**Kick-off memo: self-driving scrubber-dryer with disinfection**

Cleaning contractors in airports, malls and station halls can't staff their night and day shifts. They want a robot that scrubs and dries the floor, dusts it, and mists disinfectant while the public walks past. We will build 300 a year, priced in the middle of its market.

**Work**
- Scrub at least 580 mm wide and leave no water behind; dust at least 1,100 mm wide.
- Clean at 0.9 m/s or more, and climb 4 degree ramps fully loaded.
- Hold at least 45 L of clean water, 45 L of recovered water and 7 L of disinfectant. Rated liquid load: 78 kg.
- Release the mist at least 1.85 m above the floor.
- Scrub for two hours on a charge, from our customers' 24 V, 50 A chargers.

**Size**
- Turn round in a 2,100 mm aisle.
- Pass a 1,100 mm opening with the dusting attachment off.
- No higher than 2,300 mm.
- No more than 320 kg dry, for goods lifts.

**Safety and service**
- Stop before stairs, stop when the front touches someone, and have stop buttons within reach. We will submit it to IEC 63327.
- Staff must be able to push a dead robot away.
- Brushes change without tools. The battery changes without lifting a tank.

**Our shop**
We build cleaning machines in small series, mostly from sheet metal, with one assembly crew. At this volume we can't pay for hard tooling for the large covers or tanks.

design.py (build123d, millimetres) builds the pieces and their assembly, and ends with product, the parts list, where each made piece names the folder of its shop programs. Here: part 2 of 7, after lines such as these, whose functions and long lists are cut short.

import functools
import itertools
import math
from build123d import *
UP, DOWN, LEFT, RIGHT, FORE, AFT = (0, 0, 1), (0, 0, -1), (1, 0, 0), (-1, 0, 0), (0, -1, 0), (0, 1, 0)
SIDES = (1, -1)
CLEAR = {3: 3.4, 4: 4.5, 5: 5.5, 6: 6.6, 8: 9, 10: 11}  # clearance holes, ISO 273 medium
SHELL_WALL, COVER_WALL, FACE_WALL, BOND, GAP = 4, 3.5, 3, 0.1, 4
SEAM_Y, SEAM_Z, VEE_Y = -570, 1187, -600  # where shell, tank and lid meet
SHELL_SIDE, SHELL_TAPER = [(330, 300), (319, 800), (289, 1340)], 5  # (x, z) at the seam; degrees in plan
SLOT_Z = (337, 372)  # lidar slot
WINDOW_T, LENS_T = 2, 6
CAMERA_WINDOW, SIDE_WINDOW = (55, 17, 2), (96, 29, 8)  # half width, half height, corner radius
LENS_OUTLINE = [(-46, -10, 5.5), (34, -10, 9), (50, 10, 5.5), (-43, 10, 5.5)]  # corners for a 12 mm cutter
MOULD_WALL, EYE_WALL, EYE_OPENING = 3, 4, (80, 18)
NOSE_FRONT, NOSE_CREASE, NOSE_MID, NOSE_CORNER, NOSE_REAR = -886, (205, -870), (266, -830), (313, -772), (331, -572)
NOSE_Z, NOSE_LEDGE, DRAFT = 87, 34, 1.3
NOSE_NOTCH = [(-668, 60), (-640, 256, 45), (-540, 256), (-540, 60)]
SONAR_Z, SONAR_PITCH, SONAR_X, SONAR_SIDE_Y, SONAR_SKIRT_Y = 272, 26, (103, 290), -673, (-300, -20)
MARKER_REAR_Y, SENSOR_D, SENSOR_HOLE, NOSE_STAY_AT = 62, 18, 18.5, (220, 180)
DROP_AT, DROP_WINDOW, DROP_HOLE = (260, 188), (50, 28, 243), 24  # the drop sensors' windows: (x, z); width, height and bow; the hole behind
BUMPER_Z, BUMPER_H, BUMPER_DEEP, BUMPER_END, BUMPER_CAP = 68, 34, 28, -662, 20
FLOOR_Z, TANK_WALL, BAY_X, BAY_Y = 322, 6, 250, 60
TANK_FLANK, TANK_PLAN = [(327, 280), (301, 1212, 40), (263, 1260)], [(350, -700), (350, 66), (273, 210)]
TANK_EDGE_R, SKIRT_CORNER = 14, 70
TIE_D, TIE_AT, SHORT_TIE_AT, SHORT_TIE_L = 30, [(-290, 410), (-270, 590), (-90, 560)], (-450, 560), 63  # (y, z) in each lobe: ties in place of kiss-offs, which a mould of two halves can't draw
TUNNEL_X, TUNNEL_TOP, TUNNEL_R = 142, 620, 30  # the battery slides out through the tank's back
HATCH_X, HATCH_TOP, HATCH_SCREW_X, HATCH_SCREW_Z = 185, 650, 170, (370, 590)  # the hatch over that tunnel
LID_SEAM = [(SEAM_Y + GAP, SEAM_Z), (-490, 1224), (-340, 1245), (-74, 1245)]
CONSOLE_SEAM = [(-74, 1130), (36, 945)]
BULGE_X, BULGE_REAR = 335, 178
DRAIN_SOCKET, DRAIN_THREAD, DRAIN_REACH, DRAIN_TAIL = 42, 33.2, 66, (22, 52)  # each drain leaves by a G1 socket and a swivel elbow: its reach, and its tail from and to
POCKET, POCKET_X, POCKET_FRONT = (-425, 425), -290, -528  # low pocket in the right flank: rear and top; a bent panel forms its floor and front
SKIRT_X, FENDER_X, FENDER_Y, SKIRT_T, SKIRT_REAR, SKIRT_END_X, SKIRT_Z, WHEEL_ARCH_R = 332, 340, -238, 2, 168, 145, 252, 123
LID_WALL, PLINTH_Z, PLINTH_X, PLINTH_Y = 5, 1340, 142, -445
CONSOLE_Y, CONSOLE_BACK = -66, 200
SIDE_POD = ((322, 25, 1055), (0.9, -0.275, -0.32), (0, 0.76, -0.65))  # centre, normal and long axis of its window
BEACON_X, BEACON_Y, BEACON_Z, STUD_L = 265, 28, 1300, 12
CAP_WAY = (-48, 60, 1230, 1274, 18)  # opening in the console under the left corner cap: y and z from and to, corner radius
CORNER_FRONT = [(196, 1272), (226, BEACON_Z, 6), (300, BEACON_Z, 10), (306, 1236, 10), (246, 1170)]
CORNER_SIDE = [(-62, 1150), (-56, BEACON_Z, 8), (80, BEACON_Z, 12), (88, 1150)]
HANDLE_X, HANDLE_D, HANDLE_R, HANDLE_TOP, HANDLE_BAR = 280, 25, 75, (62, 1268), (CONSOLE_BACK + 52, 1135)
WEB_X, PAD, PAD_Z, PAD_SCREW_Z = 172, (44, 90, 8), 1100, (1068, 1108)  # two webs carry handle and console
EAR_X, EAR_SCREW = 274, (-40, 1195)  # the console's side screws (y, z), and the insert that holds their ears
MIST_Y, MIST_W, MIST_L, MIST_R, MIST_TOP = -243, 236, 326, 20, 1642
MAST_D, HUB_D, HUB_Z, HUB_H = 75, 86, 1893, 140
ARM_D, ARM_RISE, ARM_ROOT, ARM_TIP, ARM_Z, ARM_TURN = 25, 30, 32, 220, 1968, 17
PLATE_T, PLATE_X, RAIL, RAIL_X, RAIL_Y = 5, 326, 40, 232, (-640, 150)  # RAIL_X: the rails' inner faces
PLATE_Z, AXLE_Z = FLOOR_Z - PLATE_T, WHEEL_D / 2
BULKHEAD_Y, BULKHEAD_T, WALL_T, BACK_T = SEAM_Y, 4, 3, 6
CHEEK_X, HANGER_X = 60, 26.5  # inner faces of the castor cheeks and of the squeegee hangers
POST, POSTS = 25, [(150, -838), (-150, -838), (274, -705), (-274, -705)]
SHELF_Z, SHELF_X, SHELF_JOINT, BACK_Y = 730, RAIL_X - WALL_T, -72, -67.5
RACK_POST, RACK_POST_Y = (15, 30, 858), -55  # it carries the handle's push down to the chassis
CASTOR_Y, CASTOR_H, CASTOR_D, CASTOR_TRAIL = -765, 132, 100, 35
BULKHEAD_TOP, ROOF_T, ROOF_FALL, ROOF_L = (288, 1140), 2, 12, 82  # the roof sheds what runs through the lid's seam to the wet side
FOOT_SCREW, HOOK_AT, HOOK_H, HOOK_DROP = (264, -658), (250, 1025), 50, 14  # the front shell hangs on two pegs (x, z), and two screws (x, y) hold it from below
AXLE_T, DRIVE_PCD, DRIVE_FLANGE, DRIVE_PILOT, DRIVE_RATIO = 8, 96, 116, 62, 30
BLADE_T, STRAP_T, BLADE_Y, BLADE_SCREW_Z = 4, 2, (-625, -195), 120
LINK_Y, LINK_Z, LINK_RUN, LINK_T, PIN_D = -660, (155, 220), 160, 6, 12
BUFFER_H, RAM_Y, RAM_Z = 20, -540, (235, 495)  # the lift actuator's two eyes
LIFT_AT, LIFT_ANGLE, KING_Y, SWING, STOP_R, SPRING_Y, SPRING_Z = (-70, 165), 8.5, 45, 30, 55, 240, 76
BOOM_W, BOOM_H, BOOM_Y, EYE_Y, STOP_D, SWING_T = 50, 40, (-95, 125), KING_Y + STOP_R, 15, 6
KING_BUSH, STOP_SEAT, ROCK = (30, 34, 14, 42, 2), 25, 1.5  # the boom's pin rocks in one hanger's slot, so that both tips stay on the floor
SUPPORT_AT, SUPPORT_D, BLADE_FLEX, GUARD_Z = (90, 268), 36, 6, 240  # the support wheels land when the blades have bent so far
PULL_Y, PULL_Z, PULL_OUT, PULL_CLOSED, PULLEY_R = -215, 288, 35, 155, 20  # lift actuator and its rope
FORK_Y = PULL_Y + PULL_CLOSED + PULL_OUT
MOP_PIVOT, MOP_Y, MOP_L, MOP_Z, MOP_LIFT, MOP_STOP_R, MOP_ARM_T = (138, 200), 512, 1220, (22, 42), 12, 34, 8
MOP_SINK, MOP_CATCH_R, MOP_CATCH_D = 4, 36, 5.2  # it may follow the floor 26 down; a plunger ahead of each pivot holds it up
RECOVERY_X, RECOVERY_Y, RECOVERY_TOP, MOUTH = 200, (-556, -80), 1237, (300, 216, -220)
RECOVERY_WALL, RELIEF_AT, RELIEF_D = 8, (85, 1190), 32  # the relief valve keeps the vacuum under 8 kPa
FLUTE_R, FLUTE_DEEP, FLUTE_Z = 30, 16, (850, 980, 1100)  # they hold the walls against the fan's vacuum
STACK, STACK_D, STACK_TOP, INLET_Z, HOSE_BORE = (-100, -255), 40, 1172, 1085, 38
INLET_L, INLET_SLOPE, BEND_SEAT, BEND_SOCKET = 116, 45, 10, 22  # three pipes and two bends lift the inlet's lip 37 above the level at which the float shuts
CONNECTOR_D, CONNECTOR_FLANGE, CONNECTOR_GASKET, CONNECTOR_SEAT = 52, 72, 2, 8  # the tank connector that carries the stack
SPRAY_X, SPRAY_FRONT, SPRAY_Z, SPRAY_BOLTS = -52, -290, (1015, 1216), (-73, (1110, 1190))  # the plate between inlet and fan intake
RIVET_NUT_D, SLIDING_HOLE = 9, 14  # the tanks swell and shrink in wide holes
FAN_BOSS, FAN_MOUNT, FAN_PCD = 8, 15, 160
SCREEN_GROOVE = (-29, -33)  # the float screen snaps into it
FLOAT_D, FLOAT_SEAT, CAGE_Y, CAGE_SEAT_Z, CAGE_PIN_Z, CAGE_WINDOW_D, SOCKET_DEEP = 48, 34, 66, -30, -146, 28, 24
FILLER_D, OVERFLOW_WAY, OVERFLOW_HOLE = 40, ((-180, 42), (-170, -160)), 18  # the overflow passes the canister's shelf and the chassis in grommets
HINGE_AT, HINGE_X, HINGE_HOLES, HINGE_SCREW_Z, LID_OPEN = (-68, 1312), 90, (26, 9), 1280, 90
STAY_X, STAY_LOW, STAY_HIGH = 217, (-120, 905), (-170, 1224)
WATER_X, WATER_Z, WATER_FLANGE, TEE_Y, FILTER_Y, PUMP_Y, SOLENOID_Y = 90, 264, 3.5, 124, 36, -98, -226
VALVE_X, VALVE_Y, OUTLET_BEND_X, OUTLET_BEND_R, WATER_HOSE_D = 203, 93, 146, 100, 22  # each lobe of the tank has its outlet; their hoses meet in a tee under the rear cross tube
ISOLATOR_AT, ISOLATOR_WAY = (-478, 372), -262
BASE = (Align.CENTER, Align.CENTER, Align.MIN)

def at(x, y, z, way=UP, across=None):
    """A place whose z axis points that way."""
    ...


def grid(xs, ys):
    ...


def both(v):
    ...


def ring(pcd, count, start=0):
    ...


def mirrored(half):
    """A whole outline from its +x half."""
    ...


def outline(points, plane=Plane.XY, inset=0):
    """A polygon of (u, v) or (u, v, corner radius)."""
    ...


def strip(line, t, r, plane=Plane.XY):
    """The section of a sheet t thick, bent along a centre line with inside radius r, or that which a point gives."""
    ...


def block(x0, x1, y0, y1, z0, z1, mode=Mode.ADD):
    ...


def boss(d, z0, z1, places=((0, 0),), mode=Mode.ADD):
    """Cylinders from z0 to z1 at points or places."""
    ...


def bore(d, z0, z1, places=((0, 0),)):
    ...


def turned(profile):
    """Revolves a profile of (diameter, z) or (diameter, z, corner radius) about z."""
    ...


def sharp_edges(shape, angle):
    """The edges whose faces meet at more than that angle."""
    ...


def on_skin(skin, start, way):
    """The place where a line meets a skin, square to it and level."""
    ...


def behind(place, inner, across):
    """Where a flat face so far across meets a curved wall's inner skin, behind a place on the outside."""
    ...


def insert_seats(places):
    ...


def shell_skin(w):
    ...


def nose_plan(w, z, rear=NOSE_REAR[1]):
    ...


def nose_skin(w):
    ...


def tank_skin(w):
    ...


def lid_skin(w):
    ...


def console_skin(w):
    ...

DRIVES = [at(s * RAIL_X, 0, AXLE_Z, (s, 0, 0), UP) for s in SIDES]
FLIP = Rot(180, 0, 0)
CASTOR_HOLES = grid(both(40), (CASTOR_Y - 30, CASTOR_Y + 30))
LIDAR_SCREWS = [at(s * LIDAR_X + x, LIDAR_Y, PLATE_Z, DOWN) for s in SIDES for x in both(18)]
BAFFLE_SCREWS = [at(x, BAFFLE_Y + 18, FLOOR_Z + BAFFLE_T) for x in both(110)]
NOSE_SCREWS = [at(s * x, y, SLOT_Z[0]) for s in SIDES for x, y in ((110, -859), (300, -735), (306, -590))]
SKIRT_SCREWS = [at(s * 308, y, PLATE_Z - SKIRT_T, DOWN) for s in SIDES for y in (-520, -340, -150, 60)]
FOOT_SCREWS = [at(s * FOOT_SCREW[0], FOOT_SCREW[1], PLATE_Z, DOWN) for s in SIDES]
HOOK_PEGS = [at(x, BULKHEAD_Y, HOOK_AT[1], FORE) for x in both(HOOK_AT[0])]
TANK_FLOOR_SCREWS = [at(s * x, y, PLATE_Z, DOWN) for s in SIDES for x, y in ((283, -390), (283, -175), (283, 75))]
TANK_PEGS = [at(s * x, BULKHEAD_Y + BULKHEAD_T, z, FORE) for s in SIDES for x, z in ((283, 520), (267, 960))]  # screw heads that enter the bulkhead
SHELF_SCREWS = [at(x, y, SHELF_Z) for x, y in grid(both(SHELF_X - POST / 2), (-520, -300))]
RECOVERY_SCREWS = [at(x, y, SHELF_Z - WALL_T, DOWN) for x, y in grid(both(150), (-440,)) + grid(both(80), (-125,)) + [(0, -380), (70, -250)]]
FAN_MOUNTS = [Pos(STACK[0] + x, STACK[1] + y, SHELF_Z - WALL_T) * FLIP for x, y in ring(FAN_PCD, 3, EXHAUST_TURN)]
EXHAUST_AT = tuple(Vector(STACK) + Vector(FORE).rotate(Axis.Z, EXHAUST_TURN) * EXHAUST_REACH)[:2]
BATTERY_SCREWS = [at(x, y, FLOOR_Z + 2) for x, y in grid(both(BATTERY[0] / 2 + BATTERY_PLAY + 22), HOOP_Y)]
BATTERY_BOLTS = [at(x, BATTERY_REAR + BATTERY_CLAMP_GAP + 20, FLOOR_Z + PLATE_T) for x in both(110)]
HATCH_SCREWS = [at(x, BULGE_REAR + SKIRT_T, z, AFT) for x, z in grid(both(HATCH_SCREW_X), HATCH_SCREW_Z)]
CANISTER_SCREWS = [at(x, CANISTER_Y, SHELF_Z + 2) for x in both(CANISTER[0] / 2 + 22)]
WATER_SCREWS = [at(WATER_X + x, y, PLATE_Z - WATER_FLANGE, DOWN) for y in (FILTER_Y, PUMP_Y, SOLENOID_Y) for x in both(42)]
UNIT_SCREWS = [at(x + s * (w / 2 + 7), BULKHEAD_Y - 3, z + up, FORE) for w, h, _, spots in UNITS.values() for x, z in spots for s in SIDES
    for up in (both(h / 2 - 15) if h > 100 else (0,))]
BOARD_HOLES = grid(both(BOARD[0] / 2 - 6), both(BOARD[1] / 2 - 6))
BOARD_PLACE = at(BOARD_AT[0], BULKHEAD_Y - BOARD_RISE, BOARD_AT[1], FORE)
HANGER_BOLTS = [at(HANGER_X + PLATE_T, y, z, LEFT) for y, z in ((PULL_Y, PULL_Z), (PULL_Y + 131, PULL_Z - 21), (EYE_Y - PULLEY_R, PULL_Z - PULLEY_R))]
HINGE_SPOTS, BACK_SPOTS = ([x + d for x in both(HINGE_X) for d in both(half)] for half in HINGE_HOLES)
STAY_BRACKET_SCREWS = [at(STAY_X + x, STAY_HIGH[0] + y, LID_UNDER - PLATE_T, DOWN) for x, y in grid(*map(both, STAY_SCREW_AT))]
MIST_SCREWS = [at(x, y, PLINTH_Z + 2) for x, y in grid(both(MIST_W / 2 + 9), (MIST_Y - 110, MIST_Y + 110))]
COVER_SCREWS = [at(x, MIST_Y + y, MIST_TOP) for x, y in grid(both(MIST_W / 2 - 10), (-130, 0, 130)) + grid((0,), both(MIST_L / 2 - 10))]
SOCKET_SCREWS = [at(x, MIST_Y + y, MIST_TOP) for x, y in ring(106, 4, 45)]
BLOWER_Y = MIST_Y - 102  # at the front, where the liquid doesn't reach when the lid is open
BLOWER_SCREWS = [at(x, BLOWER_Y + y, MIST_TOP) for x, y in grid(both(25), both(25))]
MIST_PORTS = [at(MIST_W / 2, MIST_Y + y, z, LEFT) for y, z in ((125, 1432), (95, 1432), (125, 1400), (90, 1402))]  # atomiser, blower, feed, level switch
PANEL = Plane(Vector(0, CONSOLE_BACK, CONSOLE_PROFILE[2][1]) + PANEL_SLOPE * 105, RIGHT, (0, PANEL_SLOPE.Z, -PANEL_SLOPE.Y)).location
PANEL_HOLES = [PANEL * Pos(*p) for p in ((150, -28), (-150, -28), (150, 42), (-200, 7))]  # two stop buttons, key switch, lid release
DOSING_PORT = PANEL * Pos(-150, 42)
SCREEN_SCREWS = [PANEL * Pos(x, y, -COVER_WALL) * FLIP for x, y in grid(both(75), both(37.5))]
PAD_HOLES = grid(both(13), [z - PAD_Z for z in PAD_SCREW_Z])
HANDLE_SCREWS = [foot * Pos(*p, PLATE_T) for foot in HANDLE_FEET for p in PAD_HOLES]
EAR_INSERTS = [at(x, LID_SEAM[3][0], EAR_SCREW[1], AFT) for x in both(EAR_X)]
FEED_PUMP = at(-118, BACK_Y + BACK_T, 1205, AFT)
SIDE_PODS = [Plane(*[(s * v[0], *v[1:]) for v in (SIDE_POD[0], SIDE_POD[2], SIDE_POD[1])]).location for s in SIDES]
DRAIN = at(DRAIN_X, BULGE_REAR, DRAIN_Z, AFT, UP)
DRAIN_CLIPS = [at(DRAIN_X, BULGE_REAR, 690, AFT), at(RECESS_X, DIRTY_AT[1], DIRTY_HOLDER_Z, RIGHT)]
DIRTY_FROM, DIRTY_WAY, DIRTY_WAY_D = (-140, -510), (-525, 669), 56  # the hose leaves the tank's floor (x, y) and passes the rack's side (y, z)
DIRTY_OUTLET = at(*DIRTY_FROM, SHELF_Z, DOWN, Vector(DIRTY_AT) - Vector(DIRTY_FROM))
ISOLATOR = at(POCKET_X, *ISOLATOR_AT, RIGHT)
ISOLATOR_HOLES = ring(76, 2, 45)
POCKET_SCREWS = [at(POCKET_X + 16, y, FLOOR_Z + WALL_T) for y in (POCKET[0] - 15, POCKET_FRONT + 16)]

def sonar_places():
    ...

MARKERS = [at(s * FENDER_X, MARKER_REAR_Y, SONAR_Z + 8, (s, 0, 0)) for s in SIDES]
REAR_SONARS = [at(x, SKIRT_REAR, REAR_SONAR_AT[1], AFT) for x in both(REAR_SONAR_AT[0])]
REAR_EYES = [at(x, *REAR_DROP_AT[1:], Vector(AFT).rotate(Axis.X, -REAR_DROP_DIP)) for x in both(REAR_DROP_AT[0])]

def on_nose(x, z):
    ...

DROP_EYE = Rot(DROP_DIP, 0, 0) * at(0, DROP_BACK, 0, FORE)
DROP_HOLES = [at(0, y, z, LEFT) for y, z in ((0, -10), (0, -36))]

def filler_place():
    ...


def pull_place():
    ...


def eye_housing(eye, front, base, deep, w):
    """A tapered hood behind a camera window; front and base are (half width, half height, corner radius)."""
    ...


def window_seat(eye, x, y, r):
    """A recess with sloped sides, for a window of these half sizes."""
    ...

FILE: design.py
def make_drop_window():
    """Pale acrylic that passes infrared, bent to the nose."""
    wide, high, bow = DROP_WINDOW
    with BuildPart() as pane:
        add(at(0, high, -bow, FORE) * tube(2 * (bow + WINDOW_T), WINDOW_T, 2 * high))
        extrude(outline(mirrored([(wide / 2, y, 12) for y in both(-high / 2)])), 5, both=True, mode=Mode.INTERSECT)
    return pane.part


def make_window(x, y, r):
    with BuildPart() as pane:
        extrude(outline(mirrored([(x, v, r) for v in both(-y)])), -WINDOW_T)
    return pane.part


def make_lens():
    with BuildPart() as lens:
        extrude(outline(LENS_OUTLINE), LENS_T / 2, both=True)
    return lens.part


LAMP_BOARD, LAMP_SCREW_X, LAMP_PLUG_X, LAMP_DEEP = (116, 30), 51, 38, 12


def lamp_tray(w):
    x, y = (v / 2 for v in LAMP_BOARD)
    with BuildPart() as tray:  # its ends fall away, clear of the curve of the face
        extrude(outline(mirrored([(x, v, 4) for v in both(-y)]), Plane.XY.offset(-LAMP_DEEP), w), LAMP_DEEP, taper=1)
        extrude(outline(mirrored([(x + 4, -30), (x + 4, -3), (x - 8, 0)]), Plane.XZ, w), y, both=True, mode=Mode.INTERSECT)
    return tray.part


def make_lamp_holder():
    posts = grid(both(LAMP_SCREW_X), (0,))
    with BuildPart() as holder:
        add(lamp_tray(0))
        add(lamp_tray(2), mode=Mode.SUBTRACT)
        with BuildSketch(Plane.XY.offset(-LAMP_DEEP)):
            with Locations(*posts):
                Circle(2.75)
        extrude(amount=LAMP_DEEP - 1.5, taper=-1)
        block(-40, 40, -7, 7, -3, 0, Mode.SUBTRACT)
        with BuildSketch(Plane.XY.offset(-LAMP_DEEP)):
            with Locations(*posts):
                Circle(1.25)
        extrude(amount=9, taper=0.7, mode=Mode.SUBTRACT)
    return holder.part


def make_lamp_board():
    with BuildPart() as board:
        Box(*LAMP_BOARD, 1.6, align=BASE)
        bore(3.2, 0, 2, grid(both(LAMP_SCREW_X), (0,)))
    return board.part


@functools.cache
def bracket_places():
    """The shell's two feet and two lugs, each with its x axis toward the shell's flank."""
    feet = [Pos(s * FOOT_SCREW[0], FOOT_SCREW[1], FLOOR_Z) * Rot(0, 0, 90 - s * (90 + SHELL_TAPER)) for s in SIDES]
    flank = Plane(on_skin(shell_skin(0), (400, -600, HOOK_AT[1] + HOOK_DROP), RIGHT)).z_dir
    lugs = [Plane(peg.position, (s * flank.X, 0, flank.Z), (-flank.Z, 0, s * flank.X)).location * Pos(0, 0, s * HOOK_DROP) for s, peg in zip(SIDES, HOOK_PEGS)]
    return feet, lugs


def along_flank(place, *points):
    """For points of a place: the x of a bracket's centre line, bonded to the shell's inner face."""
    plane, skin = Plane(place), shell_skin(SHELL_WALL + BOND)
    return [plane.to_local_coords(on_skin(skin, plane.from_local_coords((150, *p)), -plane.x_dir).position).X - WALL_T / 2 for p in points]


def make_shell_foot():
    """Bonded into the front shell; its leg closes the side of the lidar slot."""
    step, top = SLOT_Z[1] + 6 - FLOOR_Z, SLOT_Z[1] + 56 - FLOOR_Z
    low, high = along_flank(bracket_places()[0][0], (0, step), (0, top))
    with BuildPart() as foot:
        extrude(strip([(-12, WALL_T / 2), (14, WALL_T / 2), (14, step), (low, step), (high, top)], WALL_T, WALL_T, Plane.XZ), 40, both=True)
        bore(CLEAR[6], 0, WALL_T)
    return foot.part


def make_shell_lug():
    """It drops over a peg on the bulkhead; a notch in each edge lets it serve on either side."""
    near, far = along_flank(bracket_places()[1][0], (-WALL_T / 2, 0), (-56, 0))
    with BuildPart() as lug:
        extrude(strip([(-18, -WALL_T / 2), (near, -WALL_T / 2), (far, -56)], WALL_T, WALL_T), HOOK_H / 2, both=True)
        for s in SIDES:
            notch = [(5.5, s * (HOOK_DROP - 6), 5), (5.5, s * (HOOK_DROP + 5)), (9, s * HOOK_H / 2)]
            extrude(outline(mirrored(notch), Plane.XZ), WALL_T, dir=FORE, mode=Mode.SUBTRACT)
    return lug.part


@functools.cache
def nose_blank():
    with BuildPart() as blank:
        add(nose_skin(0))
        add(nose_skin(COVER_WALL), mode=Mode.SUBTRACT)
        block(-400, 400, -950, NOSE_REAR[1], NOSE_Z, 400, Mode.INTERSECT)
    return blank.part


def nose_opening():
    return nose_plan(NOSE_LEDGE, SLOT_Z[0] - 10, NOSE_REAR[1] + 20)


def sonar_heads(sonars):
    return [place * Pos(x, 0) for place in sonars for x in both(SONAR_PITCH / 2)]


def nose_holes():
    return [(SENSOR_HOLE, sonar_heads(sonar_places()[:6])), (DROP_HOLE, on_nose(*DROP_AT)), (CLEAR[5], on_nose(*NOSE_STAY_AT))]


def make_nose():
    with BuildPart() as nose:
        add(nose_blank())
        extrude(nose_opening(), 20, mode=Mode.SUBTRACT)
        extrude(outline(NOSE_NOTCH, Plane.YZ), 400, both=True, mode=Mode.SUBTRACT)
        for d, places in nose_holes():
            bore(d, -8, 2, places)
        bore(CLEAR[5], -6, 0, NOSE_SCREWS)
    return nose.part


def skirt_flange(s, x, y0, y1):
    """A skirt's top, which turns in under the chassis."""
    extrude(strip([(s * x, 300), (s * x, PLATE_Z - SKIRT_T / 2), (s * 294, PLATE_Z - SKIRT_T / 2)], SKIRT_T, SKIRT_T, Plane.XZ.offset(-y1)), y1 - y0)
    bore(CLEAR[4], -SKIRT_T, 0, [p for p in SKIRT_SCREWS if p.position.X * s > 0 and y0 < p.position.Y < y1])


def make_front_skirt(s):
    x, front, rear = SKIRT_X - SKIRT_T / 2, NOSE_REAR[1] + GAP, FENDER_Y - 2
    with BuildPart() as skirt:
        block(s * (SKIRT_X - SKIRT_T), s * SKIRT_X, front, rear, SKIRT_Z, 305)
        skirt_flange(s, x, front, rear)
        bore(SENSOR_HOLE, -8, 2, sonar_heads([sonar_places()[7 - s]]))
    return skirt.part


def make_skirt(s):
    """It stands out over the wheel, under the tank's arch."""
    x, y, front = FENDER_X - SKIRT_T / 2, SKIRT_REAR - SKIRT_T / 2, FENDER_Y + SKIRT_T / 2
    with BuildPart() as skirt:
        extrude(strip([(s * (x - 16), front), (s * x, front, SKIRT_T), (s * x, y), (s * SKIRT_END_X, y)], SKIRT_T, SKIRT_CORNER - 4, Plane.XY.offset(150)), PLATE_Z - 160)
        skirt_flange(s, x, FENDER_Y + 8, 90)
        fender = [(-600, 100), (-600, SKIRT_Z), (FENDER_Y + 14, SKIRT_Z, 12), (-168, 184, 12), (-90, 184), (40, 215), (70, SKIRT_Z - 6), (200, SKIRT_Z - 6), (200, 100)]
        extrude(outline(fender, Plane.YZ), 400, both=True, mode=Mode.SUBTRACT)
        bore(2 * WHEEL_ARCH_R, 0, 200, [DRIVES[s < 0]])
        bore(SENSOR_HOLE, -8, 2, sonar_heads([sonar_places()[8 - s], REAR_SONARS[s < 0]]) + [MARKERS[s < 0]])
    return skirt.part


def make_battery_hatch():
    """It closes the tunnel in the tank's back; its lip turns in under the chassis."""
    y, z = BULGE_REAR + SKIRT_T / 2, PLATE_Z - 3
    with BuildPart() as hatch:
        extrude(strip([(y, HATCH_TOP), (y, z), (RAIL_Y[1] + GAP, z)], SKIRT_T, SKIRT_T, Plane.YZ), HATCH_X, both=True)
        extrude(outline(mirrored([(HATCH_X, 300), (HATCH_X, HATCH_TOP, TUNNEL_R)]), Plane.XZ), 200, dir=AFT, mode=Mode.INTERSECT)
        bore(CLEAR[6], -SKIRT_T, 0, HATCH_SCREWS)
    return hatch.part


def make_isolator_panel():
    x, flank, top = POCKET_X + WALL_T / 2, -322, POCKET[1] - 5
    front, rear = POCKET_FRONT + 8, POCKET[0] - GAP
    with BuildPart() as panel:
        extrude(strip([(x, rear), (x, POCKET_FRONT), (flank, POCKET_FRONT), (flank, SEAM_Y + GAP + 1)], WALL_T, WALL_T, Plane.XY.offset(FLOOR_Z + 1)), top - FLOOR_Z - 1)
        block(x - 2, x + 2, front - 3, rear, FLOOR_Z, FLOOR_Z + 9, Mode.SUBTRACT)
        extrude(strip([(x, FLOOR_Z + 20), (x, FLOOR_Z + WALL_T / 2), (x + 23, FLOOR_Z + WALL_T / 2)], WALL_T, WALL_T, Plane.XZ.offset(-rear)), rear - front)
        bore(51, -WALL_T, 0, [ISOLATOR])
        bore(4, -WALL_T, 0, [ISOLATOR * Pos(*p) for p in ISOLATOR_HOLES])
        bore(CLEAR[5], -WALL_T, 0, POCKET_SCREWS)
    return panel.part


@functools.cache
def console_blank():
    with BuildPart() as blank:
        add(console_skin(0))
        add(console_skin(COVER_WALL), mode=Mode.SUBTRACT)
        block(-400, 400, CONSOLE_Y, 300, CONSOLE_SEAM[1][1] + GAP, 1400, Mode.INTERSECT)
    return blank.part


def console_notch():
    (y0, z0), (y1, z1) = CONSOLE_SEAM
    return outline([(y0, z0 + 12), (y1 + 16, z1 - 10), (y0, z1 - 10)], Plane.YZ)


MIST_WAY, BEACON_WAY, AERIAL_AT, POD_WAY = (190, -30), (BEACON_X - 18, BEACON_Y), (266, -36), (45, 1075)  # cable ways
AERIAL_LOOP = [(-14, 0, 25), (-6, 9, 95), (22, 12, 155), (42, -10, 130), (0, -24, 90), (-45, -45, 85)]  # the basin switch's lead loops over the aerial, so that the lid can open
MIST_WAY_D, MIST_WAY_BORES = 25, list(zip((5, 5, 6, 4), ring(12, 4)))  # atomiser, blower, feed, level switch


@functools.cache
def mist_way_place():
    return on_skin(console_skin(0), (*MIST_WAY, 1500), DOWN)


def ear_screw_places():
    return [on_skin(console_skin(0), (s * 400, *EAR_SCREW), (-s, 0, 0)) for s in SIDES]


def console_holes():
    """Diameter, depth and places."""
    return [
        (22.5, 5, PANEL_HOLES), (FILLER_D + 0.5, 5, [DOSING_PORT]), (30, 5, [PANEL]), (CLEAR[4], 5, [p * FLIP * Pos(0, 0, COVER_WALL) for p in SCREEN_SCREWS]),
        (CLEAR[6], 5, [p * Pos(0, 0, -PLATE_T) for p in HANDLE_SCREWS]), (HOSE_BORE + 2, 5, [at(0, CONSOLE_BACK, INLET_Z, AFT)]),
        (MIST_WAY_D, 6, [mist_way_place()]), (CLEAR[5], 5, ear_screw_places()),
    ]


def camera_way(inset=0):
    """Behind each side pod: its camera goes in and out here."""
    with BuildSketch(Plane((0, *POD_WAY), SIDE_POD[2], LEFT)) as way:
        RectangleRounded(124 - 2 * inset, 44 - 2 * inset, 18 - inset)
    return way.sketch


def cap_way(inset=0):
    """Under the left corner cap: a socket reaches the nuts of beacon and aerial here, and their plugs pass."""
    return outline(window(*CAP_WAY), Plane.YZ, inset)


def make_console():
    with BuildPart() as console:
        add(console_blank())
        extrude(console_notch(), 400, both=True, mode=Mode.SUBTRACT)
        extrude(camera_way(), 400, both=True, mode=Mode.SUBTRACT)
        extrude(cap_way(), 400, dir=LEFT, mode=Mode.SUBTRACT)
        for d, deep, places in console_holes():
            bore(d, -deep, 1, places)
    return console.part


def side_pod_skin(w):
    with BuildPart() as skin:
        add(eye_housing(Pos(), (116, 44, 14), (138, 56, 20), 120, w))
        if not w:
            add(window_seat(Pos(), *SIDE_WINDOW), mode=Mode.SUBTRACT)
    return skin.part


def side_pod_seat(s):
    """What the pod stands on and keeps clear of, seen from its window: the console, and the tank's flank."""
    (y0, z0), (y1, z1) = CONSOLE_SEAM
    flank = outline([(-300, 1300), (y0 + 6, 1300), (y0 + 6, z0 + 4), (y1 + 6, z1 + 4), (300, z1 + 4), (300, 800), (-300, 800)], Plane.YZ.offset(s * 313))
    with BuildPart() as seat:
        extrude(flank, 200, dir=Vector(0, 0.04, 0.04) - Plane(SIDE_PODS[s < 0]).z_dir)
        add(console_skin(-BOND))
    return SIDE_PODS[s < 0].inverse() * seat.part


def make_side_pod(s):
    """A wedge on the console's flank, with a camera that looks out, forward and down."""
    with BuildPart() as pod:
        add(side_pod_skin(0))
        add(side_pod_skin(MOULD_WALL), mode=Mode.SUBTRACT)
        add(side_pod_seat(s), mode=Mode.SUBTRACT)
        with BuildSketch():
            RectangleRounded(*EYE_OPENING, 4)
        extrude(amount=-EYE_WALL, mode=Mode.SUBTRACT)
    return pod.part


HANDLE_WAY = Vector(0, HANDLE_BAR[0] - HANDLE_TOP[0], HANDLE_BAR[1] - HANDLE_TOP[1]).normalized()


def corner_skin(s, w):
    with BuildPart() as skin:
        extrude(outline([(s * x, *rest) for x, *rest in CORNER_FRONT], Plane.XZ, w), 150, both=True)
        extrude(outline(CORNER_SIDE, Plane.YZ, w), 320, both=True, mode=Mode.INTERSECT)
    return skin.part


def corner_holes(s):
    """The handle's upper end goes in behind; the left cap carries beacon and aerial."""
    handle = [(HANDLE_D + 0.5, 60, [at(s * HANDLE_X, *HANDLE_TOP, HANDLE_WAY) * Pos(0, 0, 64)])]
    return handle + [(d, MOULD_WALL, [Pos(*p, BEACON_Z) for p in spots]) for d, spots in ((CLEAR[6], [(BEACON_X, BEACON_Y), AERIAL_AT]), (12, [BEACON_WAY])) if s > 0]


def corner_blank(s):
    with BuildPart() as blank:
        add(corner_skin(s, 0))
        add(corner_skin(s, MOULD_WALL), mode=Mode.SUBTRACT)
        add(console_skin(-BOND), mode=Mode.SUBTRACT)
    return blank.part


def make_corner_cap(s):
    with BuildPart() as cap:
        add(corner_blank(s))
        for d, deep, places in corner_holes(s):
            bore(d, -deep - 1, 1, places)
    return cap.part


def make_handle():
    top, bar = Vector(HANDLE_X, *HANDLE_TOP), Vector(HANDLE_X, *HANDLE_BAR)
    with BuildPart() as handle:
        with BuildLine():
            FilletPolyline(top, bar, (-bar.X, bar.Y, bar.Z), (-top.X, top.Y, top.Z), radius=HANDLE_R)
        with BuildSketch(Plane(top, z_dir=HANDLE_WAY)):
            Circle(HANDLE_D / 2)
            Circle(HANDLE_D / 2 - 2, mode=Mode.SUBTRACT)
        sweep()
    return handle.part


def make_handle_lug():
    (y, z), foot = HANDLE_BAR, CONSOLE_BACK + PLATE_T
    with BuildPart() as lug:
        plate([(foot, PAD_Z - 38), (foot + 10, PAD_Z - 38, 8), (y - 4, z - 18), (y - 4, z + 17), (foot, PAD_Z + 40)], Plane.YZ, PLATE_T)
        bore(HANDLE_D, 0, PLATE_T, [at(0, y, z, LEFT)])
    return lug.part


def pad(t, hole):
    """The console's back is clamped between the handle's foot and a tapped pad."""
    with BuildPart() as land:
        plate(window(-PAD[0] / 2, PAD[0] / 2, -PAD[1] / 2, PAD[1] / 2, 6), Plane.XY, t)
        bore(hole, 0, t, PAD_HOLES)
    return land.part


def make_handle_foot():
    return pad(PLATE_T, CLEAR[6])


def make_console_pad():
    return pad(PAD[2], 6)


def make_console_ear():
    """Screwed to the tank's shoulder, it steadies the console's front edge."""
    screw = EAR_INSERTS[0].inverse() * ear_screw_places()[0] * Pos(0, 0, -COVER_WALL)
    middle, along = (screw * Pos(0, 0, -WALL_T / 2)).position, Plane(screw).x_dir
    corner, end = middle + along * (WALL_T / 2 - middle.Z) / along.Z, middle + along * 10
    with BuildPart() as ear:
        extrude(strip([(-10, WALL_T / 2), (corner.X, corner.Z), (end.X, end.Z)], WALL_T, WALL_T, Plane.XZ), 12, both=True)
        bore(CLEAR[6], 0, WALL_T)
        bore(5, -WALL_T - 1, 1, [screw])
    return ear.part


# ---------------------------------------------------------------- tanks and lid

OUTLETS = [at(s * VALVE_X, VALVE_Y, FLOOR_Z, DOWN, (s * (OUTLET_BEND_X - VALVE_X), TEE_Y - VALVE_Y, 0)) for s in SIDES]
TIE_L, FLANK_LEAN = BULGE_X - TANK_WALL - BAY_X, (TANK_FLANK[0][0] - TANK_FLANK[1][0]) / (TANK_FLANK[1][1] - TANK_FLANK[0][1])
TIES = [at(s * BAY_X, y, z, (-s, 0, 0)) for s in SIDES for y, z in TIE_AT]
SHORT_TIES = [at(s * (TANK_FLANK[0][0] - FLANK_LEAN * (SHORT_TIE_AT[1] - TANK_FLANK[0][1])), *SHORT_TIE_AT, (-s, 0, -FLANK_LEAN)) * Pos(0, 0, TANK_WALL + SHORT_TIE_L)
    for s in SIDES]  # square to the flank
LEVEL_SWITCHES = [at(185, BAY_Y, 400, FORE), at(-120, RECOVERY_Y[1], 1050, AFT)]
TANK_INSERTS = [p * Pos(0, 0, -PLATE_T) for p in TANK_FLOOR_SCREWS] + TANK_PEGS + [p * Pos(30, 0) for p in DRAIN_CLIPS] + EAR_INSERTS
TANK_INSERTS += [p * Pos(0, 0, -SKIRT_T) for p in HATCH_SCREWS]
RECOVERY_INSERTS = [p * Pos(0, 0, -WALL_T) for p in RECOVERY_SCREWS]
SPOUT_Z = INLET_Z + (INLET_L + 2 * BEND_SEAT) * math.sin(math.radians(INLET_SLOPE))
STACK_PORT, INLET_PORT = at(*STACK, SHELF_Z, DOWN), at(0, RECOVERY_Y[1], SPOUT_Z, AFT)
RELIEF_PORT = at(RELIEF_AT[0], RECOVERY_Y[1], RELIEF_AT[1], AFT)
SPRAY_PORTS = [at(SPRAY_BOLTS[0], RECOVERY_Y[1], z, AFT) for z in SPRAY_BOLTS[1]]  # above the water
RECOVERY_HOLES = [(CONNECTOR_D + 0.5, [STACK_PORT]), (HOSE_BORE + 10, [INLET_PORT]), (RELIEF_D + 10, [RELIEF_PORT]), (DRAIN_SOCKET, [DIRTY_OUTLET]), (26, LEVEL_SWITCHES[1:]),
    (CLEAR[6], SPRAY_PORTS)]


def clean_tank_holes():
    return [(28, OUTLETS), (26, LEVEL_SWITCHES[:1]), (DRAIN_SOCKET, [DRAIN]), (36, [filler_place()]), (TIE_D + 0.5, TIES + SHORT_TIES)]


def lid_inserts():
    hinges = [at(x, LID_SEAM[3][0], HINGE_SCREW_Z, AFT) for x in HINGE_SPOTS]
    return hinges + [p * Pos(0, 0, -PLATE_T) for p in STAY_BRACKET_SCREWS] + [p * Pos(0, 0, -2) for p in MIST_SCREWS] + [pull_place() * Pos(x, 0) for x in both(38)]


def make_clean_tank():
    with BuildPart() as tank:
        add(tank_skin(0))
        add(tank_skin(TANK_WALL), mode=Mode.SUBTRACT)
        insert_seats(TANK_INSERTS)
        for d, places in clean_tank_holes():
            bore(d, -8, 1, places)
    return tank.part


def tank_tie(length):
    """It goes in through the inner wall: its tip is fused to the inside of the flank and pull-tested, then its end is welded round, flush with the bay."""
    with BuildPart() as tie:
        boss(TIE_D, -length, 0)
    return tie.part


def make_tank_tie():
    return tank_tie(TIE_L)


def make_short_tie():
    return tank_tie(SHORT_TIE_L)


@functools.cache
def recovery_skin(w):
    front, rear = RECOVERY_Y
    with BuildPart() as skin:
        extrude(outline([(front, SHELF_Z), (rear, SHELF_Z), (rear, RECOVERY_TOP), (-345, RECOVERY_TOP), (front, 1165)], Plane.YZ, w), RECOVERY_X - w, both=True)
        fillet(skin.edges(), 20 - w)
        out, r, half = FLUTE_R - FLUTE_DEEP, FLUTE_R + w, (rear - front) / 2 - 40
        bore(2 * r, -300, 300, [at(0, y, z, LEFT) for y, levels in ((front - out, FLUTE_Z), (rear + out, FLUTE_Z[:2])) for z in levels])
        with BuildPart(mode=Mode.PRIVATE) as flute:
            turned([(0, -half - w), (2 * r, -half - w, r - 0.01), (2 * r, half + w, r - 0.01), (0, half + w)])
        add([at(x, (front + rear) / 2, z, AFT) * flute.part for x in both(RECOVERY_X + out) for z in FLUTE_Z], mode=Mode.SUBTRACT)
        fillet(sharp_edges(skin.part, 20), 10 - w)
    return skin.part


def mouth(grow=0, z=RECOVERY_TOP):
    return outline(mirrored([(MOUTH[0] / 2, MOUTH[2] + y, 30) for y in both(-MOUTH[1] / 2)]), Plane.XY.offset(z), -grow)


def make_recovery_tank():
    with BuildPart() as tank:
        add(recovery_skin(0))
        add(recovery_skin(RECOVERY_WALL), mode=Mode.SUBTRACT)
        insert_seats(RECOVERY_INSERTS)
        extrude(mouth(), -RECOVERY_WALL - 4, mode=Mode.SUBTRACT)
        for d, places in RECOVERY_HOLES:
            bore(d, -RECOVERY_WALL - 2, 1, places)
    return tank.part


def make_lid():
    with BuildPart() as lid:
        add(lid_skin(0))
        add(lid_skin(LID_WALL), mode=Mode.SUBTRACT)
        insert_seats(lid_inserts())
    return lid.part


SPRAY_T = 1.5

def make_spray_plate():
    """The basket's spray runs down it; the air must turn round its edges, slowly, to reach the float cage."""
    y = RECOVERY_Y[1] - RECOVERY_WALL - SPRAY_T / 2
    with BuildPart() as spray:
        extrude(strip([(SPRAY_BOLTS[0] - 14, y), (SPRAY_X, y), (SPRAY_X, SPRAY_FRONT)], SPRAY_T, SPRAY_T, Plane.XY.offset(SPRAY_Z[0])), SPRAY_Z[1] - SPRAY_Z[0])
        bore(CLEAR[6], -RECOVERY_WALL - SPRAY_T, 0, SPRAY_PORTS)
    return spray.part


CAGE_WINDOWS = [Rot(0, 0, turn) * at(30, 0, z, LEFT) for z in (-54, -86, -118) for turn in (45, 135)]
CAGE_PIN = at(30, 0, CAGE_PIN_Z, LEFT)


def make_float_cage():
    """Hangs in the stack's return bend; the ball rises in it and shuts the port."""
    end, (top, foot) = CAGE_PIN_Z - 8, SCREEN_GROOVE
    with BuildPart() as cage:
        turned([(FLOAT_SEAT, 0), (STACK_D - 1, 0), (STACK_D, -0.5), (STACK_D, -SOCKET_DEEP), (60, -SOCKET_DEEP), (60, top), (59, top), (59, foot), (60, foot),
            (60, end), (FLOAT_D + 1, end), (FLOAT_D + 1, CAGE_SEAT_Z), (FLOAT_SEAT, CAGE_SEAT_Z)])
        bore(CAGE_WINDOW_D, -61, 1, CAGE_WINDOWS)
        bore(4.2, -61, 1, [CAGE_PIN])
    return cage.part


def tube(d, wall, length):
    with BuildPart() as pipe:
        boss(d, 0, length)
        bore(d - 2 * wall, 0, length)
    return pipe.part


FAN_Z = SHELF_Z - WALL_T - FAN_BOSS
STACK_FOOT = SHELF_Z + RECOVERY_WALL + CONNECTOR_GASKET + CONNECTOR_SEAT


def make_stack_pipe():
    return tube(STACK_D, 2, STACK_TOP - STACK_FOOT)


def make_inlet_pipe():
    return tube(HOSE_BORE, 2, INLET_L)


# ---------------------------------------------------------------- mist module


def mist_plan(inset, z):
    return outline(mirrored([(MIST_W / 2, MIST_Y + y, MIST_R) for y in both(-MIST_L / 2)]), Plane.XY.offset(z), inset)


MIST_T, MIST_FLOOR_T, MIST_COVER_T, MIST_RIM_T, GASKET_T, GASKET_GAP = 1.2, 2, 6, 4, 3, 2
RIM_Z = MIST_TOP - MIST_COVER_T - GASKET_GAP


def make_mist_floor():
    with BuildPart() as floor:
        extrude(mist_plan(-3, PLINTH_Z), MIST_FLOOR_T)
        for y in both(110):
            extrude(outline(mirrored([(MIST_W / 2 + 19, MIST_Y + y + d, 6) for d in both(-14)]), Plane.XY.offset(PLINTH_Z)), MIST_FLOOR_T)
        bore(CLEAR[6], -2, 0, MIST_SCREWS)
    return floor.part


def make_mist_wall(s):
    """The front half (s = -1) or the rear half, which has the ports."""
    x, y = (MIST_W - MIST_T) / 2, MIST_Y + s * (MIST_L - MIST_T) / 2
    with BuildPart() as wall:
        extrude(strip([(x, MIST_Y), (x, y), (-x, y), (-x, MIST_Y)], MIST_T, MIST_R - MIST_T, Plane.XY.offset(PLINTH_Z + MIST_FLOOR_T)), RIM_Z - PLINTH_Z - MIST_FLOOR_T)
        if s > 0:
            bore(16.2, -2, 1, MIST_PORTS)
    return wall.part


def make_mist_rim():
    with BuildPart() as rim:
        extrude(mist_plan(MIST_T + 0.1, RIM_Z), -MIST_RIM_T)
        extrude(mist_plan(18, RIM_Z), -MIST_RIM_T, mode=Mode.SUBTRACT)
        bore(4, -15, 0, COVER_SCREWS)
    return rim.part


def make_mist_gasket():
    with BuildPart() as gasket:  # closed-cell foam, squeezed by a third onto the spacers in its holes
        extrude(mist_plan(0.5, RIM_Z), GASKET_T)
        extrude(mist_plan(18, RIM_Z), GASKET_T, mode=Mode.SUBTRACT)
        bore(8.4, -15, 0, COVER_SCREWS)
    return gasket.part


def make_mist_cover():
    with BuildPart() as cover:
        extrude(mist_plan(-1, MIST_TOP), -MIST_COVER_T)
        bore(MAST_D + 0.5, 0, MIST_TOP, [(0, MIST_Y)])
        bore(CLEAR[4], -6, 0, COVER_SCREWS + SOCKET_SCREWS + BLOWER_SCREWS)
        with BuildSketch(Plane.XY.offset(MIST_TOP)):
            for off, length in ((5.5, 50), (16.5, 38)):  # blower's intake
                with Locations(*[(0, BLOWER_Y + y) for y in both(off)]):
                    SlotOverall(length, 7)
        extrude(amount=-6, mode=Mode.SUBTRACT)
    return cover.part


def make_mast_socket():
    with BuildPart() as socket:
        turned([(MAST_D + 1.2, 0), (120, 0), (120, -10), (88, -10), (88, -50), (MAST_D - 7, -50), (MAST_D - 7, -44), (MAST_D + 0.2, -44), (MAST_D + 0.2, -0.5)])
        bore(4, -10, 0, ring(106, 4, 45))
    return socket.part


MAST_Z, HUB_ROOF = (MIST_TOP - 50, HUB_Z + 40), HUB_H - 18
ARM_SEATS = [Pos(0, 0, ARM_Z - HUB_Z) * Rot(0, 0, 90 * k) * Rot(0, 90 - ARM_RISE, 0) for k in range(4)]


def make_mast():
    return tube(MAST_D, 3, MAST_Z[1] - MAST_Z[0])


def make_nozzle_hub():
    with BuildPart() as hub:
        turned([(MAST_D + 1.2, 0), (HUB_D, 0), (HUB_D, HUB_H - 24), (HUB_D - 6, HUB_H - 24), (HUB_D - 6, HUB_H, 12), (0, HUB_H), (0, HUB_ROOF), (60, HUB_ROOF), (60, 40),
            (MAST_D + 0.2, 40), (MAST_D + 0.2, 0.5)])
        bore(ARM_D, 20, 70, ARM_SEATS)
    return hub.part


def make_nozzle_arm():
    return tube(ARM_D - 0.1, 2, ARM_TIP - ARM_ROOT)


# ---------------------------------------------------------------- welded frame


def window(x0, x1, y0, y1, r=20):
    return [(x0, y0, r), (x1, y0, r), (x1, y1, r), (x0, y1, r)]


def plate(points, plane, t, *windows):
    extrude(outline(points, plane), t)
    for opening in windows:
        extrude(outline(opening, plane), t, mode=Mode.SUBTRACT)


def box_tube(size, wall, length, deep=None):
    with BuildPart() as bar:
        with BuildSketch():
            RectangleRounded(size, deep or size, 2 * wall)
            RectangleRounded(size - 2 * wall, (deep or size) - 2 * wall, wall, mode=Mode.SUBTRACT)
        extrude(amount=length)
    return bar.part


def make_chassis_plate():
    level = Plane.XY.offset(PLATE_Z)
    with BuildPart() as chassis:
        extrude(nose_plan(9, PLATE_Z, NOSE_REAR[1] + 8), PLATE_T)
        plate(mirrored([(PLATE_X, NOSE_REAR[1] + 6), (PLATE_X, SKIRT_REAR - 4, SKIRT_CORNER - 4)]), level, PLATE_T)
        openings = [window(-28, 28, RAM_Y - 24, RAM_Y + 66, 8), window(-110, 110, -450, -310)]
        openings += [window(x - 21, x + 21, VALVE_Y - 21, SKIRT_REAR + 30) for x in both(VALVE_X)]  # the tank's outlets slide in here
        for s in SIDES:  # cable ways
            openings += [window(s * 120, s * 205, -550, -485), window(s * 190, s * 220, -110, -50, 10), window(s * 110, s * 180, -720, -660)]
        for opening in openings:
            extrude(outline(opening, level), PLATE_T, mode=Mode.SUBTRACT)
        bore(46, PLATE_Z, FLOOR_Z, [EXHAUST_AT])
        bore(OVERFLOW_HOLE, PLATE_Z, FLOOR_Z, OVERFLOW_WAY[1:])
        for d, screws in ((4, SKIRT_SCREWS + WATER_SCREWS), (5, NOSE_SCREWS + BAFFLE_SCREWS + BATTERY_SCREWS + POCKET_SCREWS), (CLEAR[4], LIDAR_SCREWS),
            (8, BATTERY_BOLTS), (CLEAR[6], FOOT_SCREWS), (SLIDING_HOLE, TANK_FLOOR_SCREWS[:-1]), (CLEAR[10], TANK_FLOOR_SCREWS[-1:])):
            bore(d, -25, 0, screws)
    return chassis.part


def make_rail():
    return box_tube(RAIL, 2, RAIL_Y[1] - RAIL_Y[0])


def make_cross_tube():
    return box_tube(RAIL, 2, 2 * RAIL_X)


def make_bumper_post():
    return box_tube(POST, 2, PLATE_Z - BUMPER_Z - 2.5)


def make_rack_post():
    wide, deep, length = RACK_POST
    return box_tube(wide, 2, length, deep)


SHELF_RAIL_Y = (-560, 55)
SHELF_RAIL_HOLES = [at(POST / 2, 0, p.position.Y - SHELF_RAIL_Y[0], LEFT) for p in SHELF_SCREWS[:2]]


def make_shelf_rail():
    with BuildPart() as bar:
        add(box_tube(POST, 2, SHELF_RAIL_Y[1] - SHELF_RAIL_Y[0]))
        bore(RIVET_NUT_D, -3, 0, SHELF_RAIL_HOLES)
    return bar.part


def make_bumper_plate():
    with BuildPart() as bow:
        extrude(nose_plan(-8, BUMPER_Z - 2.5, BUMPER_END - 6), PLATE_T)
        extrude(nose_plan(26, BUMPER_Z - 2.5, BUMPER_END), PLATE_T, mode=Mode.SUBTRACT)
        for x, y in POSTS:  # lands for the posts
            ahead, out = (10, 0) if abs(x) < 200 else (0, math.copysign(14, x))
            plate(window(x - 19 + min(out, 0), x + 19 + max(out, 0), y - 19 - ahead, y + 19, 4), Plane.XY.offset(BUMPER_Z - 2.5), PLATE_T)
    return bow.part


def make_axle_plate():
    y, z = MOP_PIVOT
    with BuildPart() as cheek:
        plate([(-150, PLATE_Z), (-66, 48, 45), (66, 48, 45), (80, 165, 20), (y + 50, 165, 10), (y + 50, 232, 10), (RAIL_Y[1] - RAIL - 2, 262),
            (RAIL_Y[1] - RAIL - 2, PLATE_Z)], Plane.YZ, AXLE_T, window(-60, 50, 200, 262, 15))
        axle = at(0, 0, AXLE_Z, LEFT)
        bore(DRIVE_PILOT + 0.4, 0, AXLE_T, [axle])
        bore(CLEAR[8], 0, AXLE_T, [axle * Pos(*p) for p in ring(DRIVE_PCD, 4, 45)])
        bore(8, 0, AXLE_T, [at(0, y, z, LEFT)])
        bore(6, 0, AXLE_T, [at(0, y + MOP_STOP_R, z, LEFT)])
        bore(MOP_CATCH_D, 0, AXLE_T, [at(0, y, z, LEFT) * Rot(0, 0, MOP_LIFT) * Pos(-MOP_CATCH_R, 0)])
    return cheek.part


def make_castor_cheek():
    """It is welded to the front and the underside of the cross tube, which takes the castor's moment to the rails."""
    (front, rear), under = (RAIL_Y[0], RAIL_Y[0] + RAIL), PLATE_Z - RAIL
    with BuildPart() as cheek:
        plate([(CASTOR_Y - 60, CASTOR_H + AXLE_T), (LINK_Y - 45, CASTOR_H + AXLE_T), (LINK_Y - 35, 135), (front, 135, 10), (rear, under - 20, 10), (rear, under), (front, under),
            (front, PLATE_Z), (CASTOR_Y - 60, PLATE_Z)], Plane.YZ, PLATE_T, window(-795, -700, 185, 285))
        bore(PIN_D, 0, PLATE_T, [at(0, LINK_Y, z, LEFT) for z in LINK_Z])
    return cheek.part


def make_castor_seat():
    with BuildPart() as seat:
        plate(window(-CHEEK_X - 14, CHEEK_X + 14, CASTOR_Y - 60, CASTOR_Y + 58, 4), Plane.XY.offset(CASTOR_H), AXLE_T)
        bore(8, 0, 200, CASTOR_HOLES)
    return seat.part


ROCK_X = HANGER_X + PLATE_T / 2
PIN_FLATS, FLATS_FROM = 10, HANGER_X - 0.5  # the boom's pin slides in the slot on two flats


def make_hanger(slotted=False):
    y, z = LIFT_AT
    with BuildPart() as hanger:
        plate([(PULL_Y - 22, PLATE_Z), (PULL_Y - 22, 255, 12), (y - 60, 240, 20), (y - 24, z - 22, 18), (y + 24, z - 22, 18), (y + 50, GUARD_Z, 20),
            (RAIL_Y[1] - RAIL, GUARD_Z, 4), (RAIL_Y[1] - RAIL, PLATE_Z)], Plane.YZ, PLATE_T)
        if slotted:
            with BuildSketch(Plane((0, y, z), UP, LEFT)):
                RectangleRounded(PIN_D + 2 * (2 * ROCK_X + PLATE_T / 2) * math.tan(math.radians(ROCK)), PIN_FLATS + 0.25, 1)
            extrude(amount=PLATE_T, mode=Mode.SUBTRACT)
        else:
            bore(PIN_D + 0.3, 0, PLATE_T, [at(0, y, z, LEFT)])
        bore(CLEAR[6], -50, 0, HANGER_BOLTS)
        bore(16, 0, PLATE_T, [at(0, FORK_Y, PULL_Z, LEFT)])  # key and socket reach the rope's bolt here
    return hanger.part


@functools.cache
def nose_stay_places():
    return [behind(place, nose_skin(COVER_WALL), 17) for place in on_nose(*NOSE_STAY_AT)]


def make_nose_stay():
    """It hangs from the chassis and holds the nose's foot, so that the windows stay before the drop sensors."""
    place, back = nose_stay_places()[0], -WALL_T / 2 - 12
    top = (PLATE_Z - (place * Pos(0, 0, back)).position.Z) / Plane(place).y_dir.Z
    with BuildPart() as stay:
        extrude(strip([(-10, -WALL_T / 2), (16, -WALL_T / 2), (46, back), (top, back)], WALL_T, WALL_T, Plane.YZ), 8, both=True)
        bore(5, -WALL_T, 0)
    return stay.part


def make_drop_bracket():
    """It hangs from the chassis, and the sensor is screwed to its side."""
    holes, top = [(DROP_EYE * hole).position for hole in DROP_HOLES], PLATE_Z - DROP_AT[1]
    rear, foot = holes[1].Y + 9, holes[0].Z - 8
    with BuildPart() as bracket:
        plate([(14, top), (14, foot, 8), (rear, foot, 8), (rear, foot + 36, 10), (38, foot + 60, 10), (38, top)], Plane.YZ, PLATE_T)
        bore(4, 0, PLATE_T, [at(*hole, LEFT) for hole in holes])
    return bracket.part


def make_rear_drop_bracket():
    """It hangs from the chassis behind a wheel."""
    holes = [(REAR_EYES[0] * hole).position for hole in DROP_HOLES]
    front, rear, foot = holes[1].Y - 10, holes[0].Y + 10, holes[0].Z - 10
    with BuildPart() as bracket:
        plate([(front, PLATE_Z), (front, foot, 8), (rear, foot, 8), (rear, PLATE_Z)], Plane.YZ, PLATE_T)
        bore(4, 0, PLATE_T, [at(0, hole.Y, hole.Z, LEFT) for hole in holes])
    return bracket.part


def make_pulley_guard():
    """Welded under and behind the hangers; the rope runs through its slot."""
    y, z = RAIL_Y[1] - RAIL + STRAP_T / 2, GUARD_Z - STRAP_T / 2
    with BuildPart() as guard:
        extrude(strip([(EYE_Y - PULLEY_R - 30, z), (y, z), (y, PLATE_Z - RAIL - 5)], STRAP_T, STRAP_T, Plane.YZ), HANGER_X + PLATE_T, both=True)
        with BuildSketch(Plane((0, EYE_Y - 6, GUARD_Z))):
            SlotOverall(20, 9, rotation=90)
        extrude(amount=-STRAP_T, mode=Mode.SUBTRACT)
    return guard.part


BULKHEAD_WAYS = [(s * x, z) for x, z in ((60, 372), (175, 356), (222, 930)) for s in SIDES]


ISOLATOR_GROMMET = at(ISOLATOR_WAY, BULKHEAD_Y, ISOLATOR_AT[1], FORE)


def make_bulkhead():
    with BuildPart() as wall:
        plate(mirrored([(304, FLOOR_Z), (293, 1060), BULKHEAD_TOP]), Plane.XZ.offset(-BULKHEAD_Y), -BULKHEAD_T)
        bore(6, -BULKHEAD_T, 0, HOOK_PEGS)
        bore(SLIDING_HOLE, 0, BULKHEAD_T, TANK_PEGS)
        bore(4, -10, 0, UNIT_SCREWS)
        bore(3, -20, 0, [BOARD_PLACE * Pos(*p) for p in BOARD_HOLES])
        bore(40, -BULKHEAD_T, 0, [at(x, BULKHEAD_Y, z, FORE) for x, z in BULKHEAD_WAYS])
        bore(16, -BULKHEAD_T, 0, [ISOLATOR_GROMMET])
    return wall.part


ROOF = Pos(0, BULKHEAD_Y + BULKHEAD_T, BULKHEAD_TOP[1]) * Rot(-ROOF_FALL, 0, 0)


def make_drip_roof():
    """It lies on the bulkhead's top edge; its lip drips clear of it on the wet side."""
    x = BULKHEAD_TOP[0]
    with BuildPart() as roof:
        plate(mirrored([(x - 38, -ROOF_L, 10), (x, -20, 10), (x, -0.5), (BAY_X - GAP, -0.5), (BAY_X - GAP, 6, 2)]), Plane.XY, ROOF_T)
    return roof.part


def make_upper_lug():
    y, z = BULKHEAD_Y + BULKHEAD_T, RAM_Z[1]
    with BuildPart() as lug:
        plate([(y, z - 12), (RAM_Y + 15, z - 12, 8), (RAM_Y + 15, z + 16, 12), (y, z + 16)], Plane.YZ, PLATE_T)
        bore(8.2, 0, PLATE_T, [at(0, RAM_Y, z, LEFT)])
    return lug.part


def make_rack_side():
    front = BULKHEAD_Y + BULKHEAD_T
    with BuildPart() as side:
        edge = [(front, FLOOR_Z), (SHELF_RAIL_Y[1], FLOOR_Z), (SHELF_RAIL_Y[1], SHELF_Z + 20, 10), (-30, 1000, 40), (-30, 1268, 8), (-72, 1268, 3), (-72, 1100, 40),
            (-140, 960, 30), (-200, SHELF_Z + 20, 40), (front, SHELF_Z + 20)]
        plate(edge, Plane.YZ, WALL_T, window(-510, -285, 345, 620, 30), window(-225, 0, 375, 660, 40))
        bore(DIRTY_WAY_D, 0, WALL_T, [at(0, *DIRTY_WAY, LEFT)])
        bore(CLEAR[8], 0, WALL_T, [at(0, *STAY_LOW, LEFT)])
    return side.part


def make_rack_doubler():
    """It takes the moment of the gas spring's lower bolt to the rack post."""
    y, z = STAY_LOW
    with BuildPart() as doubler:
        plate(window(y - 25, RACK_POST_Y - RACK_POST[1] / 2, z - 30, z + 30, 4), Plane.YZ, PLATE_T)
        bore(CLEAR[8], 0, PLATE_T, [at(0, y, z, LEFT)])
    return doubler.part


def make_back_plate():
    with BuildPart() as back:
        plate(mirrored([(SHELF_X, 1110), (SHELF_X, 1266), (130, 1293)]), Plane.XZ.offset(-BACK_Y), -BACK_T, window(-70, 110, 1150, 1250))
        for d, spots in ((5, BACK_SPOTS), (14.5, HINGE_SPOTS)):  # the hinges' screws, and ways for those of the lid
            bore(d, -BACK_T, 0, [at(x, BACK_Y, HINGE_SCREW_Z, FORE) for x in spots])
        bore(4, -BACK_T, 0, [FEED_PUMP * Pos(x, 0) for x in both(34)])
    return back.part


def make_canister_shelf():
    with BuildPart() as shelf:
        plate(window(-SHELF_X + 6, SHELF_X - 6, SHELF_JOINT + 2, SHELF_RAIL_Y[1], 3), Plane.XY.offset(SHELF_Z), -WALL_T)
        bore(RIVET_NUT_D, -6, 0, CANISTER_SCREWS)
        bore(OVERFLOW_HOLE, 0, SHELF_Z, OVERFLOW_WAY[:1])
    return shelf.part


def make_shelf():
    front = SHELF_RAIL_Y[0] + 2
    with BuildPart() as shelf:
        plate(window(-SHELF_X + 1, SHELF_X - 1, front + 12, SHELF_JOINT - 14, 3), Plane.XY.offset(SHELF_Z), -WALL_T)
        z = SHELF_Z - WALL_T / 2
        extrude(strip([(front, z - 30), (front, z), (SHELF_JOINT - 3, z), (SHELF_JOINT - 3, z - 30)], WALL_T, WALL_T, Plane.YZ), SHELF_X - POST - 4, both=True)
        bore(CLEAR[6], -WALL_T, 0, SHELF_SCREWS)
        bore(SLIDING_HOLE, -WALL_T, 0, RECOVERY_SCREWS[:4])
        bore(CLEAR[10], -WALL_T, 0, RECOVERY_SCREWS[4:])
        bore(CLEAR[4], -WALL_T, 0, FAN_MOUNTS)
        bore(CONNECTOR_FLANGE + 12, 0, SHELF_Z, [STACK])
        bore(DRAIN_SOCKET + 18, 0, WALL_T, [DIRTY_OUTLET])
    return shelf.part


def hat(half, height, width, screws_x, screw):
    """A strap over a box, with a foot at each side."""
    with BuildPart() as strap:
        extrude(strip(mirrored([(half + 36, 1), (half + 1, 1), (half + 1, height + 1)]), 2, 2, Plane.XZ), width / 2, both=True)
        bore(CLEAR[screw], 0, 2, grid(both(screws_x), (0,)))
    return strap.part
